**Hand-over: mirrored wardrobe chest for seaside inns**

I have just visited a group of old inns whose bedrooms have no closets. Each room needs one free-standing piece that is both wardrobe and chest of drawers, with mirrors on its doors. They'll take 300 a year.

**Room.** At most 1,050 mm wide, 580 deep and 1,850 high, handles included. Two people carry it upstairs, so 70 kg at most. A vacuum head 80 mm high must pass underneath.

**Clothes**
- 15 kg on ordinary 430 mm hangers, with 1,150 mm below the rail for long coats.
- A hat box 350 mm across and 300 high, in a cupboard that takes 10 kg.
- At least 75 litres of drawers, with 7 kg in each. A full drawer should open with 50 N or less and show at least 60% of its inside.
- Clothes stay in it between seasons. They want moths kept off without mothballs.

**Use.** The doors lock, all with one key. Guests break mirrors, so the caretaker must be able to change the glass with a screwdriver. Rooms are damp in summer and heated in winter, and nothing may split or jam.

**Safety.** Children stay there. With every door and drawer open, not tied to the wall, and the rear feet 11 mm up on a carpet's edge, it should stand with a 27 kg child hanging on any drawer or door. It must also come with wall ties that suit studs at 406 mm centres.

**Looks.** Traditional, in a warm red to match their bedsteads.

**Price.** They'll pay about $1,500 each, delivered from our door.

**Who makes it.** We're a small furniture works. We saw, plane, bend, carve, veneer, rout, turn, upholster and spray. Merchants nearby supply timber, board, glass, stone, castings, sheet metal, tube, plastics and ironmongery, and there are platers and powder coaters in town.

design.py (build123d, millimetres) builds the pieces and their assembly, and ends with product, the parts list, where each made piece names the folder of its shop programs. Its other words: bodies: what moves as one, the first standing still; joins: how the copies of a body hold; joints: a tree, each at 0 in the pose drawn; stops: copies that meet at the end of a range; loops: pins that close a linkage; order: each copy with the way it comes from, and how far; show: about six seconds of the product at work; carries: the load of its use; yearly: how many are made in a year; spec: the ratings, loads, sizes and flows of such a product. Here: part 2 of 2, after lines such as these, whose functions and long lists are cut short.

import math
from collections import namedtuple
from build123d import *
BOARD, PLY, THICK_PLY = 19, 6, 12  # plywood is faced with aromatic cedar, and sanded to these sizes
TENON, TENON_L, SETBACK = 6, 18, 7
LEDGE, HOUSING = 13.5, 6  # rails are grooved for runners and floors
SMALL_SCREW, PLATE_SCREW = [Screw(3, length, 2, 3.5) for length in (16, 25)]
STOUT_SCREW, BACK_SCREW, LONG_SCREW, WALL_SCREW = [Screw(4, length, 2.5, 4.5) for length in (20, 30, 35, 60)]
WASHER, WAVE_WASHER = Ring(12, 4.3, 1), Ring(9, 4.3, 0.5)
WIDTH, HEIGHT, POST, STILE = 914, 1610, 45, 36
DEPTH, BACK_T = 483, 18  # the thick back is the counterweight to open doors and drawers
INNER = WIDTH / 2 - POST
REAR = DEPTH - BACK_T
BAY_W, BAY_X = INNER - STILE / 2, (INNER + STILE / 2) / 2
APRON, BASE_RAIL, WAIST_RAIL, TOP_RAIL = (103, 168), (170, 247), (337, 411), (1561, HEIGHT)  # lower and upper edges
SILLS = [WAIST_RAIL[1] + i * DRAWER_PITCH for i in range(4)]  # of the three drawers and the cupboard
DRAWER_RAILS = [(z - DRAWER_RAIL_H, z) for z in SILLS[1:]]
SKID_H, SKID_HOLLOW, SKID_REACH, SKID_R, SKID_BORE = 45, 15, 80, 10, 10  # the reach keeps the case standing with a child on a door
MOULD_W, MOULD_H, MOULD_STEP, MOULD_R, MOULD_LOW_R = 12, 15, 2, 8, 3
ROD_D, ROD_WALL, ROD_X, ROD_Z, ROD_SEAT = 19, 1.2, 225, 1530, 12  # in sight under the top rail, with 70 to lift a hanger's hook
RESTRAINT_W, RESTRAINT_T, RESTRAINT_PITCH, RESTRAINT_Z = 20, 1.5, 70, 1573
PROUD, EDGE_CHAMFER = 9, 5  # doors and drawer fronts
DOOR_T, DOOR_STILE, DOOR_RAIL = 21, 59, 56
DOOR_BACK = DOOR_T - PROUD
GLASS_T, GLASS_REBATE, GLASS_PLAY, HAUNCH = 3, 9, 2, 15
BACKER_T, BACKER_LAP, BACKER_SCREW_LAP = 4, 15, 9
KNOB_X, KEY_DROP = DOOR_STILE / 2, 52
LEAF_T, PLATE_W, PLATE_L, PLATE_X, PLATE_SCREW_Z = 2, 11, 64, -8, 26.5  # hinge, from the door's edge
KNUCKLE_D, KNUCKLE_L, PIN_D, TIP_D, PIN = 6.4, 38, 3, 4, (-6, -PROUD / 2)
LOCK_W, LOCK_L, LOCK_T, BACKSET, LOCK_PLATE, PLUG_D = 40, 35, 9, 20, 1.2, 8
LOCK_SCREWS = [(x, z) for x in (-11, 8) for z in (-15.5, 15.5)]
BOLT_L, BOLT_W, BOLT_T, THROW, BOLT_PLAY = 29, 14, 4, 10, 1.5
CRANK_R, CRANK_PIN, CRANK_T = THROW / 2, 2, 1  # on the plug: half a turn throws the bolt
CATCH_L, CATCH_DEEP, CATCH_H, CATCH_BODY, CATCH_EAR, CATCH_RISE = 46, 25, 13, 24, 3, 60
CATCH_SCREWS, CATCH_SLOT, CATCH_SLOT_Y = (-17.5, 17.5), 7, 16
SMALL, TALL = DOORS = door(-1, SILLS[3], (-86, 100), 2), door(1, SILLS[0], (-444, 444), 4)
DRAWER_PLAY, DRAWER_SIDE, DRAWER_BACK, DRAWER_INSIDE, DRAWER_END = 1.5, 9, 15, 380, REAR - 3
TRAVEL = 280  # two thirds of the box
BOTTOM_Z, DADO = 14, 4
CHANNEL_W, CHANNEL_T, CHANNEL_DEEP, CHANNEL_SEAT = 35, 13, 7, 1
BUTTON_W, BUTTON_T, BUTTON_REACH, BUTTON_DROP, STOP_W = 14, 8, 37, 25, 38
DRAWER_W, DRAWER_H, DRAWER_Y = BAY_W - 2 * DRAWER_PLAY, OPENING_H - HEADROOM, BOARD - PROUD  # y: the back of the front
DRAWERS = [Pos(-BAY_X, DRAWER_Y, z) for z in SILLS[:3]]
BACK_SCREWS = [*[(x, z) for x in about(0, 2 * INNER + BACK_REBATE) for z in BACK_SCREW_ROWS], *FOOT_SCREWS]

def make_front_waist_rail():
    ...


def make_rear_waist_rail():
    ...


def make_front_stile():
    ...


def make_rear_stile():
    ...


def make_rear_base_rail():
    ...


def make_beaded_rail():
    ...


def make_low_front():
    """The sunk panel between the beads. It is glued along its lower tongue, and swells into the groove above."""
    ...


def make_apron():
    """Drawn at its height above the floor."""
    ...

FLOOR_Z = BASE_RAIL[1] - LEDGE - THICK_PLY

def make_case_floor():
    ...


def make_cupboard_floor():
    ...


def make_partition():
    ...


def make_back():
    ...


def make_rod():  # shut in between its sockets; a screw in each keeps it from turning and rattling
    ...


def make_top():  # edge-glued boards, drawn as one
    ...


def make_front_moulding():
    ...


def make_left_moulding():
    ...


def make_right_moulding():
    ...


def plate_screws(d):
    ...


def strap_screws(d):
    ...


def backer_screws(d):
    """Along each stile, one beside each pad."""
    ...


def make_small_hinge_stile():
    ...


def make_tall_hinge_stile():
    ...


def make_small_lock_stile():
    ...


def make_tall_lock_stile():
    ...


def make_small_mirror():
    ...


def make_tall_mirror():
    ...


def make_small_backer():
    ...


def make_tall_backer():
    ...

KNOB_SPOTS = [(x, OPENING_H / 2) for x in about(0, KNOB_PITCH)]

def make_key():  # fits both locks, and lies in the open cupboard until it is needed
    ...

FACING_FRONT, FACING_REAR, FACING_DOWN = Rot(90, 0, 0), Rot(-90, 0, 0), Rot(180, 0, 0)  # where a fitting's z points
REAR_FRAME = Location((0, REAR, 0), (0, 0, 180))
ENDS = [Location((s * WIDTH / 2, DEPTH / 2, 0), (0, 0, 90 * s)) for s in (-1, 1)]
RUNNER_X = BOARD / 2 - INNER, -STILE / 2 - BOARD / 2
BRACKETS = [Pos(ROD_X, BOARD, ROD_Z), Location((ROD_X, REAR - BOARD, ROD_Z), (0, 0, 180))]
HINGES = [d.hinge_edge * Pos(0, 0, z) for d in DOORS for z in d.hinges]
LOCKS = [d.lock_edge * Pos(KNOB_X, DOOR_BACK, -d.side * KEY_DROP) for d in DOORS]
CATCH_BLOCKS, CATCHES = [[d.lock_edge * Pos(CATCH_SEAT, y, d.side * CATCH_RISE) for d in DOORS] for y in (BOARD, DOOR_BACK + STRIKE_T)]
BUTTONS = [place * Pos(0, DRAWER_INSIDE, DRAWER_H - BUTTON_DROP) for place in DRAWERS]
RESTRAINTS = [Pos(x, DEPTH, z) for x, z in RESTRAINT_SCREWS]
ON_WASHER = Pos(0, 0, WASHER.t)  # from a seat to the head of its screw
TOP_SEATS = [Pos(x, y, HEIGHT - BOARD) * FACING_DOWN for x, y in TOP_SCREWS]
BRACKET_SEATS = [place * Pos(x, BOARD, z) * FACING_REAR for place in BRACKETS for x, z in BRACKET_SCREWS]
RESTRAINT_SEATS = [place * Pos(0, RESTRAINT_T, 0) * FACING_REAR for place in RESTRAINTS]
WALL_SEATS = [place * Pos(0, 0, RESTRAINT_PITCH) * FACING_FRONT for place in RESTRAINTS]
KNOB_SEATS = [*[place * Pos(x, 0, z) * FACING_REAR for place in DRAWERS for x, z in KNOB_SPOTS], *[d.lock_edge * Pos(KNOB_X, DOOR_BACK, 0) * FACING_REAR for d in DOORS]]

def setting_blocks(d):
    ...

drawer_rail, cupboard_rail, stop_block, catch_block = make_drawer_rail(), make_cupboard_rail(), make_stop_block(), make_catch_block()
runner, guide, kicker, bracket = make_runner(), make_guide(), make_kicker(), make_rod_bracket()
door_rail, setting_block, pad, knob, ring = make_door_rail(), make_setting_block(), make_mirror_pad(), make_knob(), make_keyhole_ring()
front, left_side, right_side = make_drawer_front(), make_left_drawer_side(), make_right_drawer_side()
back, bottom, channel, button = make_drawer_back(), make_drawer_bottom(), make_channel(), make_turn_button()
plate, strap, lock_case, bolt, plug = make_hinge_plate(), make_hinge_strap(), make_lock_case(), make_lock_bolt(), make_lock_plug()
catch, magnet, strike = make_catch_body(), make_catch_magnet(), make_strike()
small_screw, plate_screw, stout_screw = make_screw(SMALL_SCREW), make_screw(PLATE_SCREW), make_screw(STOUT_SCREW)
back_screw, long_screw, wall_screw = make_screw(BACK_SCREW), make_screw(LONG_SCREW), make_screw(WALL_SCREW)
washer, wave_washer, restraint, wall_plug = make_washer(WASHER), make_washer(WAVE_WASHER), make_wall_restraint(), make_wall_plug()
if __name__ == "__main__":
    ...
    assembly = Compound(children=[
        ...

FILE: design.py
        Location((0, 0, WAIST_RAIL[0])) * make_front_waist_rail(),  # Front waist rail-1
        REAR_FRAME * Pos(0, 0, WAIST_RAIL[0]) * make_rear_waist_rail(),  # Rear waist rail-1
        Location((0, 0, SILLS[0])) * make_front_stile(),  # Front stile-1

        REAR_FRAME * Pos(0, 0, SILLS[0]) * make_rear_stile(),  # Rear stile-1
        Location((0, 0, BASE_RAIL[0])) * make_beaded_rail(),  # Beaded rail-1
        REAR_FRAME * Pos(0, 0, BASE_RAIL[0]) * make_rear_base_rail(),  # Rear base rail-1
        Location((0, (BOARD - TENON) / 2, BASE_RAIL[1])) * make_low_front(),  # Low front-1
        Location((0, 0, 0)) * make_apron(),  # Apron-1
        *[Pos(-BAY_X, 0, z) * frame * drawer_rail for frame in (Location(), REAR_FRAME) for z, _ in DRAWER_RAILS[:2]],  # Drawer rail
        *[Pos(-BAY_X, 0, DRAWER_RAILS[2][0]) * frame * cupboard_rail for frame in (Location(), REAR_FRAME)],  # Cupboard rail
        *[Pos(x, REAR / 2, z) * runner for z in SILLS[:3] for x in RUNNER_X],  # Runner
        *[Pos(-BAY_X, REAR / 2, z) * guide for z in SILLS[:3]],  # Guide
        *[Pos(x, REAR / 2, DRAWER_RAILS[2][0]) * kicker for x in RUNNER_X],  # Kicker
        *[Pos(-BAY_X, BOARD, z) * stop_block for z, _ in DRAWER_RAILS],  # Stop block
        Location((0, 0, FLOOR_Z)) * make_case_floor(),  # Case floor-1
        Location((0, 0, DRAWER_RAILS[2][0] + LEDGE)) * make_cupboard_floor(),  # Cupboard floor-1
        Location((0, REAR / 2, 0)) * make_partition(),  # Partition-1
        Location((0, REAR, BASE_RAIL[0])) * make_back(),  # Back-1
        *[Pos(x, DEPTH, z) * FACING_REAR * back_screw for x, z in BACK_SCREWS],  # Back screw
        *[place * restraint for place in RESTRAINTS],  # Wall restraint
        *[seat * washer for seat in RESTRAINT_SEATS],  # Restraint washer
        *[seat * ON_WASHER * long_screw for seat in RESTRAINT_SEATS],  # Restraint screw
        *[seat * washer for seat in WALL_SEATS],  # Wall washer
        *[seat * ON_WASHER * wall_screw for seat in WALL_SEATS],  # Wall screw
        *[seat * Pos(0, 0, -RESTRAINT_T) * wall_plug for seat in WALL_SEATS],  # Wall plug
        Location((0, 0, HEIGHT)) * make_top(),  # Top-1
        *[seat * washer for seat in TOP_SEATS],  # Top washer
        *[seat * ON_WASHER * long_screw for seat in TOP_SEATS],  # Top screw
        Location((0, 0, BASE_RAIL[0])) * make_front_moulding(),  # Front moulding-1
        ENDS[0] * Pos(0, 0, BASE_RAIL[0]) * make_left_moulding(),  # Left moulding-1
        ENDS[1] * Pos(0, 0, BASE_RAIL[0]) * make_right_moulding(),  # Right moulding-1
        *[place * bracket for place in BRACKETS],  # Rod bracket
        Location((ROD_X, REAR / 2, ROD_Z)) * make_rod(),  # Rod-1
        *[seat * washer for seat in BRACKET_SEATS],  # Bracket washer
        *[seat * ON_WASHER * long_screw for seat in BRACKET_SEATS],  # Bracket screw
        *[place * Location((ROD_D / 2 + SMALL_SCREW.length, BOARD - ROD_SEAT / 2, 0), (0, 90, 0)) * small_screw for place in BRACKETS],  # Rod screw
        SMALL.hinge_edge * make_small_hinge_stile(),  # Small hinge stile-1
        SMALL.lock_edge * make_small_lock_stile(),  # Small lock stile-1
        TALL.hinge_edge * make_tall_hinge_stile(),  # Tall hinge stile-1
        TALL.lock_edge * make_tall_lock_stile(),  # Tall lock stile-1
        *[Location((d.side * BAY_X, 0, d.z), (0, a, 0)) * Pos(0, 0, -d.height / 2) * door_rail for d in DOORS for a in (0, 180)],  # Door rail
        Location((-BAY_X, 0, SMALL.z)) * make_small_mirror(),  # Small mirror-1
        Location((BAY_X, 0, TALL.z)) * make_tall_mirror(),  # Tall mirror-1
        *[place * setting_block for d in DOORS for place in setting_blocks(d)],  # Setting block
        *[edge * Pos(DOOR_STILE - GLASS_REBATE + GLASS_PLAY, 0, z) * pad for d in DOORS for edge in (d.hinge_edge, d.lock_edge) for _, z in backer_screws(d)],  # Mirror pad
        SMALL.lock_edge * Pos(0, DOOR_BACK, 0) * make_small_backer(),  # Small backer-1
        TALL.lock_edge * Pos(0, DOOR_BACK, 0) * make_tall_backer(),  # Tall backer-1
        *[edge * Pos(x, DOOR_BACK + BACKER_T, z) * FACING_REAR * small_screw for d in DOORS for edge in (d.hinge_edge, d.lock_edge) for x, z in backer_screws(d)],  # Backer screw
        *[place * plate for place in HINGES],  # Hinge plate
        *[place * strap for place in HINGES],  # Hinge strap
        *[d.hinge_edge * Pos(PLATE_X, -LEAF_T, z) * FACING_FRONT * plate_screw for d in DOORS for z in plate_screws(d)],  # Plate screw
        *[d.hinge_edge * Pos(x, DOOR_BACK + LEAF_T, z) * FACING_REAR * small_screw for d in DOORS for x, z in strap_screws(d)],  # Strap screw
        *[place * lock_case for place in LOCKS],  # Lock case
        *[place * bolt for place in LOCKS],  # Lock bolt
        *[place * plug for place in LOCKS],  # Lock plug
        *[place * Pos(x, LOCK_PLATE, z) * FACING_REAR * small_screw for place in LOCKS for x, z in LOCK_SCREWS],  # Lock screw
        *[place * Pos(0, -DOOR_T, 0) * FACING_FRONT * ring for place in LOCKS],  # Keyhole ring
        Location((-BAY_X, 2 * POST, SILLS[3] - LEDGE)) * make_key(),  # Key-1
        *[place * catch_block for place in CATCH_BLOCKS],  # Catch block
        *[place * catch for place in CATCHES],  # Catch body
        *[place * magnet for place in CATCHES],  # Catch magnet
        *[place * Location((CATCH_EAR, CATCH_SLOT_Y, z), (0, 90, 0)) * small_screw for place in CATCHES for z in CATCH_SCREWS],  # Catch screw
        *[place * strike for place in CATCHES],  # Strike
        *[place * Pos(CATCH_H / 2, 0, z) * FACING_REAR * small_screw for place in CATCHES for z in CATCH_SCREWS],  # Strike screw
        *[place * front for place in DRAWERS],  # Drawer front
        *[place * Pos(-DRAWER_W / 2, 0, 0) * left_side for place in DRAWERS],  # Left drawer side
        *[place * Pos(DRAWER_W / 2, 0, 0) * right_side for place in DRAWERS],  # Right drawer side
        *[place * Pos(0, DRAWER_INSIDE, 0) * back for place in DRAWERS],  # Drawer back
        *[place * bottom for place in DRAWERS],  # Drawer bottom
        *[place * Pos(0, 0, BOTTOM_Z + CHANNEL_SEAT) * channel for place in DRAWERS],  # Channel
        *[place * button for place in BUTTONS],  # Turn button
        *[place * Pos(0, -BUTTON_T, 0) * FACING_FRONT * wave_washer for place in BUTTONS],  # Wave washer
        *[place * Pos(0, -BUTTON_T - WAVE_WASHER.t, 0) * FACING_FRONT * stout_screw for place in BUTTONS],  # Button screw
        *[place * Pos(x, -BOARD, z) * FACING_FRONT * knob for place in DRAWERS for x, z in KNOB_SPOTS],  # Knob
        *[d.lock_edge * Pos(KNOB_X, -PROUD, 0) * FACING_FRONT * knob for d in DOORS],  # Knob
        *[seat * washer for seat in KNOB_SEATS],  # Knob washer
        *[seat * ON_WASHER * long_screw for seat in KNOB_SEATS],  # Knob screw
    ])


# The product
def copies(name, *numbers):
    return [f"{name}-{n}" for n in numbers]


def run(name, first, count):
    return copies(name, *range(first, first + count))


def made(material, finish, *names):
    return {name: {"folder": name.lower().replace(" ", "_"), "material": material, "finish": finish} for name in names}


def bought(what, material, finish, **grams):
    return {name.replace("_", " "): {"bought": what, "material": material, "finish": finish, "grams": g} for name, g in grams.items()}


def screws(size, finish, *names):
    thread = {"male": True, "d": size.d, "pitch": -0.45 * size.d, "from": [0, 0, 0], "to": [0, 0, -size.length]}  # a third is plain shank
    return {name: {"bought": f"DIN 96 round-head wood screw {size.d} x {size.length}", "material": "mild steel", "finish": finish, "threads": [thread]} for name in names}


def glued(pieces, to):
    return [[a, b, "glue"] for a in pieces for b in to]


def put(names, way=None, travel=40):
    return {"put": names, "from": way, "travel": travel} if way else {"put": names}

FROM_LEFT, FROM_RIGHT, FROM_FRONT, FROM_REAR, FROM_BELOW, FROM_ABOVE = [-1, 0, 0], [1, 0, 0], [0, -1, 0], [0, 1, 0], [0, 0, -1], [0, 0, 1]
HAND_FORCE = 200
STAIN = "#8c2a18 stained cedar"  # red stain and varnish go on the outside only; the inside is bare cedar
WAXED = ", waxed"  # paraffin wax on every face that a drawer runs on or against
BRONZED = "#5a3b28 paint"
SILVERED = "chrome"
CATCH = "magnetic catch 46 x 25, 2 kg"
TOP_RAILS, WAIST_RAILS = ["Front top rail-1", "Rear top rail-1"], ["Front waist rail-1", "Rear waist rail-1"]
STILES, BASE_RAILS = ["Front stile-1", "Rear stile-1"], ["Beaded rail-1", "Rear base rail-1"]
CROSS_RAILS = [[*run("Drawer rail", 2 * k + 1, 2), f"Cupboard rail-{k + 1}"] for k in (0, 1)]
bodies, joints, stops, loops = {"case": []}, [], [], []
joins, groups, drawer_fitting, door_fitting = [], [], [], []

for i, hand in enumerate(("Left", "Right")):  # the ends
    posts, rails, panel = [f"{hand} front post-1", f"{hand} rear post-1"], run("Side rail", 2 * i + 1, 2), [f"Side panel-{i + 1}"]
    joins += glued(posts, rails + panel) + glued(rails, panel) + glued([f"Cleat-{i + 1}"], rails[1:])
    joins += glued([f"{hand} moulding-1"], [rails[0], *posts]) + glued(["Front moulding-1"], [f"{hand} moulding-1", posts[0]])
    for k, upright in enumerate(posts):
        joins += glued([upright], [TOP_RAILS[k], WAIST_RAILS[k], BASE_RAILS[k], *["Apron-1"] * (k == 0), *CROSS_RAILS[k] * (i == 0)])
    groups.append({"group": f"{hand} end", "steps": [
        put(posts[:1]), put(rails, FROM_REAR), put(panel, FROM_REAR, DEPTH), put(posts[1:], FROM_REAR), put([f"Cleat-{i + 1}"], FROM_ABOVE),
        put([f"Skid-{i + 1}"], FROM_BELOW), put(run("Skid screw", 2 * i + 1, 2), FROM_BELOW, 70)]})

for k, name in enumerate(("front frame", "rear frame")):  # and what lies between them
    sills = [WAIST_RAILS[k], *CROSS_RAILS[k]]
    joins += glued([STILES[k]], [TOP_RAILS[k], *sills, "Partition-1"]) + glued([BASE_RAILS[k]], ["Case floor-1"]) + glued([sills[3]], ["Cupboard floor-1"])
    for i, sill in enumerate(sills[:3]):
        joins += glued([sill], [*run("Runner", 2 * i + 1, 2), f"Guide-{i + 1}"])
    groups.append({"group": name, "steps": [put([STILES[k]]), put(sills[:1], FROM_BELOW), put([TOP_RAILS[k]], FROM_ABOVE), put(sills[1:], FROM_LEFT)]})
for stop, above, rail_ahead in zip(run("Stop block", 1, 3), ("Guide-2", "Guide-3", "Cupboard floor-1"), CROSS_RAILS[0]):
    joins += glued([stop], [above, rail_ahead])
joins += glued(run("Kicker", 1, 2), ["Cupboard floor-1"]) + glued(run("Catch block", 1, 2), ["Partition-1", "Front stile-1"])
joins += glued(["Partition-1"], ["Case floor-1"]) + glued(["Low front-1"], ["Beaded rail-1"]) + glued(["Apron-1"], ["Front moulding-1"])
joins.append(["Key-1", "Cupboard floor-1", "rests"])

groups += [
    {"group": "base", "steps": [put(["Case floor-1"]), put(BASE_RAILS[:1], FROM_FRONT), put(BASE_RAILS[1:], FROM_REAR), put(["Low front-1"], FROM_ABOVE)]},
    {"group": "core", "steps": [
        put(["Partition-1"]), put(["@front frame"], FROM_FRONT), put(["@rear frame"], FROM_REAR), put(["@base"], FROM_BELOW, 120),
        put(copies("Runner", 2, 4, 6), FROM_LEFT, INNER), {"put": run("Guide", 1, 3), "path": [[0, 0, 40], [-BAY_X - 40, 0, 0]]},
        put(copies("Runner", 1, 3, 5), FROM_LEFT, 80), put(["Cupboard floor-1"], FROM_LEFT, WIDTH / 2), put(run("Kicker", 1, 2) + run("Stop block", 1, 3), FROM_BELOW),
        put(["Catch block-1"], FROM_LEFT), put(["Catch block-2"], FROM_RIGHT)]},
    {"group": "hanging rod", "steps": [put(["Rod-1"]), put(["Rod bracket-1"], FROM_FRONT), put(["Rod bracket-2"], FROM_REAR)]}]

LIFT = BUTTON_DROP + BUTTON_W / 2 + 1
OVER_THE_BACK = [[0, 0, LIFT], [0, 30, 0], [0, 0, -25], [0, 80, 0]]
for i, name in enumerate(("lower drawer", "middle drawer", "upper drawer")):
    n = i + 1
    face, left, right, rear, base, under = [f"{p}-{n}" for p in ("Drawer front", "Left drawer side", "Right drawer side", "Drawer back", "Drawer bottom", "Channel")]
    knobs, knob_washers, knob_screws = [run(p, 2 * i + 1, 2) for p in ("Knob", "Knob washer", "Knob screw")]
    stop, spring, stop_screw = f"Turn button-{n}", f"Wave washer-{n}", f"Button screw-{n}"
    bodies[name], bodies[f"button {n}"] = [face, left, right, rear, base, under, *knobs, *knob_washers, *knob_screws, spring, stop_screw], [stop]
    joins += glued([left, right], [face, rear]) + glued([base], [face, left, right, rear, under])
    # The range ends at the upright button; with the button turned flat the drawer comes right out
    joints += [{"name": name, "type": "slide", "on": "case", "moves": name, "at": DRAWERS[i].position, "axis": FROM_FRONT, "range": [0, TRAVEL]},
               {"name": f"button {n}", "type": "hinge", "on": name, "moves": f"button {n}", "at": BUTTONS[i].position, "axis": FROM_REAR, "holds_by": [spring, stop]}]
    stops += [{"joint": name, "at": 0, "between": [face, "Front stile-1"]}, {"joint": name, "at": TRAVEL, "between": [stop, f"Stop block-{n}"]}]
    groups.append({"group": name, "steps": [
        put([face]), put([left], FROM_LEFT), put([rear], FROM_RIGHT), put([right], FROM_RIGHT), put([base], FROM_REAR, DEPTH), put([under], FROM_BELOW),
        put(knobs, FROM_FRONT), put(knob_washers, FROM_REAR), put(knob_screws, FROM_REAR)]})
    drawer_fitting += [
        put([f"@{name}"], FROM_FRONT, DEPTH),
        {"put": [stop], "turn": {"at": BUTTONS[i].position, "axis": FROM_REAR, "angle": 90}, "path": OVER_THE_BACK},
        *[{"put": [c], "path": [[0, -25, 0], [20, 0, LIFT], [0, 25, 0], *OVER_THE_BACK[1:]]} for c in (spring, stop_screw)]]

for i, (d, size) in enumerate(zip(DOORS, ("Small", "Tall"))):
    n, name, outward, inward = i + 1, f"{size.lower()} door", [d.side, 0, 0], [-d.side, 0, 0]
    hinge_side, lock_side, glass, cover = [f"{size} {p}-1" for p in ("hinge stile", "lock stile", "mirror", "backer")]
    rails, plates, straps, catch_set, strike_set = [run(p, 2 * i + 1, 2) for p in ("Door rail", "Hinge plate", "Hinge strap", "Catch screw", "Strike screw")]
    blocks, plate_set, strap_set, lock_set = [run(p, count * i + 1, count) for p, count in (("Setting block", 5), ("Plate screw", 4), ("Strap screw", 6), ("Lock screw", 4))]
    pads, backer_set = [run(p, 2 * SMALL.pads * i + 1, 2 * d.pads) for p in ("Mirror pad", "Backer screw")]
    lock, lock_bolt, lock_plug, escutcheon, holder, poles, keeper = [f"{p}-{n}" for p in ("Lock case", "Lock bolt", "Lock plug", "Keyhole ring", "Catch body", "Catch magnet", "Strike")]
    pull, pull_washer, pull_screw = [f"{p}-{7 + i}" for p in ("Knob", "Knob washer", "Knob screw")]
    bodies[name] = [hinge_side, lock_side, *rails, glass, *blocks, *pads, cover, *backer_set, *straps, *strap_set, lock, *lock_set, escutcheon, keeper, *strike_set, pull, pull_washer, pull_screw]
    bodies |= {f"bolt {n}": [lock_bolt], f"plug {n}": [lock_plug]}
    joins += glued([hinge_side, lock_side], rails) + glued(pads, [cover]) + [[escutcheon, lock_side, "press"]]
    joins += [[a, b, "glue"] for a, b in zip(blocks, [rails[0], *rails, lock_side, hinge_side])]
    joints += [
        {"name": name, "type": "hinge", "on": "case", "moves": name, "at": (d.hinge_edge * Pos(*PIN)).position, "axis": [0, 0, d.side], "range": [0, 180], "holds_by": [poles, keeper]},
        {"name": f"key {n}", "type": "hinge", "on": name, "moves": f"plug {n}", "at": LOCKS[i].position, "axis": FROM_REAR, "range": [0, 180]},
        {"name": f"bolt {n}", "type": "slide", "on": name, "moves": f"bolt {n}", "at": (LOCKS[i] * Pos(0, LOCK_T / 2, 0)).position, "axis": inward, "range": [0, THROW]}]
    loops.append({"between": [f"bolt {n}", f"plug {n}"], "type": "slot", "at": (LOCKS[i] * Pos(CRANK_R, LOCK_T / 2, 0)).position, "axis": FROM_REAR, "along": FROM_ABOVE})
    stops += [{"joint": name, "at": 0, "between": [lock_side, "Front stile-1"]},
              {"joint": name, "at": 180, "between": [hinge_side, ("Left front post-1", "Right front post-1")[i]]}]
    groups.append({"group": name, "steps": [
        put([hinge_side]), put(rails, inward), put([lock_side], inward), put(blocks, FROM_REAR), put([glass], FROM_REAR), put(pads, FROM_REAR), put([cover], FROM_REAR),
        put([lock, lock_bolt, lock_plug], FROM_REAR), put(plates + straps, FROM_REAR), put([keeper], FROM_REAR), put(backer_set + lock_set + strap_set + strike_set, FROM_REAR),
        put([pull, escutcheon], FROM_FRONT), put([pull_washer], FROM_REAR), put([pull_screw], FROM_REAR)]})
    door_fitting += [*[{"put": c, "path": [[30 * d.side, 0, 0], [0, -80, 0]]} for c in ([holder, poles], catch_set)], put([f"@{name}"], FROM_FRONT), put(plate_set, FROM_FRONT)]

product = {
    "name": "Mirrored cedar chifforobe",
    "yearly": 300,
    "pieces": {
        **made("cedar", STAIN, "Left front post", "Right front post", "Left rear post", "Right rear post", "Side rail", "Front top rail", "Rear top rail",
               "Front stile", "Beaded rail", "Low front", "Apron", "Top", "Front moulding", "Left moulding", "Right moulding",
               "Small hinge stile", "Small lock stile", "Tall hinge stile", "Tall lock stile", "Door rail", "Drawer front"),
        **made("cedar", STAIN + WAXED, "Front waist rail", "Drawer rail", "Cupboard rail"),
        **made("cedar", "cedar" + WAXED, "Rear waist rail", "Left drawer side", "Right drawer side"),
        **made("cedar", "cedar", "Rear stile", "Rear base rail", "Cleat", "Catch block", "Drawer back"),
        **made("plywood", STAIN, "Side panel"),
        **made("plywood", "cedar", "Back", "Case floor", "Cupboard floor", "Partition", "Small backer", "Tall backer", "Drawer bottom"),
        **made("maple", "maple" + WAXED, "Runner", "Guide", "Kicker", "Channel"),
        **made("maple", "maple", "Turn button", "Stop block", "Rod bracket"),
        **made("maple", "#e2b968 paint", "Knob"),
        **made("maple", "#8c2a18 paint", "Skid"),
        **made("brass C360", "brass", "Keyhole ring"),
        **made("mild steel S235", "nickel", "Rod"),
        **bought("silvered mirror glass 3 mm, 302 x 265, edges smoothed, safety-backed", "glass", SILVERED, Small_mirror=600),
        **bought("silvered mirror glass 3 mm, 302 x 1060, edges smoothed, safety-backed", "glass", SILVERED, Tall_mirror=2400),
        **bought("glazing setting block 40 x 10 x 2, EPDM, self-adhesive", "rubber EPDM", "black rubber", Setting_block=1),
        **bought("self-adhesive foam pad 40 x 12 x 12", "foam", "grey foam", Mirror_pad=0.6),
        **bought("cranked cabinet hinge 64 for lipped doors, bronzed steel 2 mm, 8 kg a pair", "mild steel", BRONZED, Hinge_plate=13, Hinge_strap=44),
        **bought("lever cupboard lock 40 x 35, backset 20, throw 10", "mild steel", "blackened steel", Lock_case=45, Lock_bolt=10, Lock_plug=7),
        **bought("flat stepped key for the cupboard locks", "brass", "nickel", Key=6),
        **bought(CATCH, "ABS", "brown plastic", Catch_body=6),
        **bought(CATCH, "ferrite magnet between mild steel poles", "zinc steel", Catch_magnet=11),
        **bought("strike plate 46 x 12 for a magnetic catch", "mild steel", "zinc steel", Strike=5),
        **screws(PLATE_SCREW, BRONZED, "Plate screw"),
        **screws(SMALL_SCREW, BRONZED, "Strap screw"),
        **screws(SMALL_SCREW, "zinc steel", "Backer screw", "Lock screw", "Catch screw", "Strike screw", "Rod screw"),
        **bought("furniture anti-tip strap 20 x 100, nylon webbing, two holes", "fabric", "black fabric", Wall_restraint=3),
        **bought("nylon wall plug 6 x 50", "PA6", "grey plastic", Wall_plug=1),
        **screws(STOUT_SCREW, "zinc steel", "Button screw"),
        **screws(BACK_SCREW, "zinc steel", "Back screw"),
        **screws(WALL_SCREW, "zinc steel", "Wall screw", "Skid screw"),
        **screws(LONG_SCREW, "zinc steel", "Top screw", "Bracket screw", "Knob screw", "Restraint screw"),
        **bought("large or penny washer ISO7093 M4, 12 x 1, zinc steel", "mild steel", "zinc steel",
                 Top_washer=0.77, Bracket_washer=0.77, Knob_washer=0.77, Restraint_washer=0.77, Wall_washer=0.77),
        "Wave washer": {"bought": "DIN137 M4"},
    },
    "bodies": bodies,
    "joins": joins,
    "joints": joints,
    "stops": stops,
    "loops": loops,
    "order": [
        *groups,
        put(["@Left end"]), put(["@core"], FROM_RIGHT, 80), put(["Apron-1"], FROM_RIGHT), put(["@Right end"], FROM_RIGHT, 80),
        put(["@hanging rod"], FROM_ABOVE, 140),
        *[put(run(name, first, 2), way) for first, way in ((1, FROM_REAR), (3, FROM_FRONT)) for name in ("Bracket washer", "Bracket screw")],
        *[{"put": [f"Rod screw-{n}"], "path": [[dx, 0, 0], [0, 0, 140]]} for n, dx in ((1, 30), (2, -30))], put(["Top-1"], FROM_ABOVE),
        *[{"put": run(name, first, 3), "path": [[0, 0, -80], [dx, 0, 0], [0, DEPTH, 0]]} for name in ("Top washer", "Top screw") for first, dx in ((1, 60), (4, -60))],
        put(["Front moulding-1"], FROM_FRONT), put(["Left moulding-1"], FROM_LEFT), put(["Right moulding-1"], FROM_RIGHT),
        *drawer_fitting, put(["Back-1"], FROM_REAR), put(run("Back screw", 1, len(BACK_SCREWS)), FROM_REAR),
        *[put(run(name, 1, 2), FROM_REAR) for name in ("Wall restraint", "Restraint washer", "Restraint screw")],
        {"put": ["Key-1"], "path": [[0, 0, 40], [0, -160, 0]]}, *door_fitting,
        put(run("Wall plug", 1, 2), FROM_REAR), put(run("Wall washer", 1, 2), FROM_FRONT), put(run("Wall screw", 1, 2), FROM_FRONT, 70)],
    "show": [
        {"move": {"small door": 110, "tall door": 110}, "seconds": 1.6},
        {"move": {"upper drawer": TRAVEL / 2, "middle drawer": TRAVEL * 3 / 4, "lower drawer": TRAVEL}, "seconds": 1.5},
        {"move": {"upper drawer": 0, "middle drawer": 0, "lower drawer": 0}, "seconds": 1.3},
        {"move": {"small door": 0, "tall door": 0}, "seconds": 1.6}],
    "carries": [{"on": ["Rod-1"], "newtons": 150}, {"on": ["Cupboard floor-1"], "newtons": 100},
                *[{"on": [c], "newtons": 70} for c in (*run("Drawer bottom", 1, 3), "Case floor-1")]],
    "spec": {"size": [WIDTH + 2 * MOULD_W, SKID_REACH + DEPTH - WASHER.t + WALL_SCREW.length, RESTRAINT_Z + RESTRAINT_PITCH + 0.75 * RESTRAINT_W],  # with the wall fixings
             "loads": [{"joint": "upper drawer", "newtons": HAND_FORCE}, *[{"on": c, "newtons": HAND_FORCE, "way": FROM_BELOW} for c in copies("Knob", 5, 7, 8)]]},
}
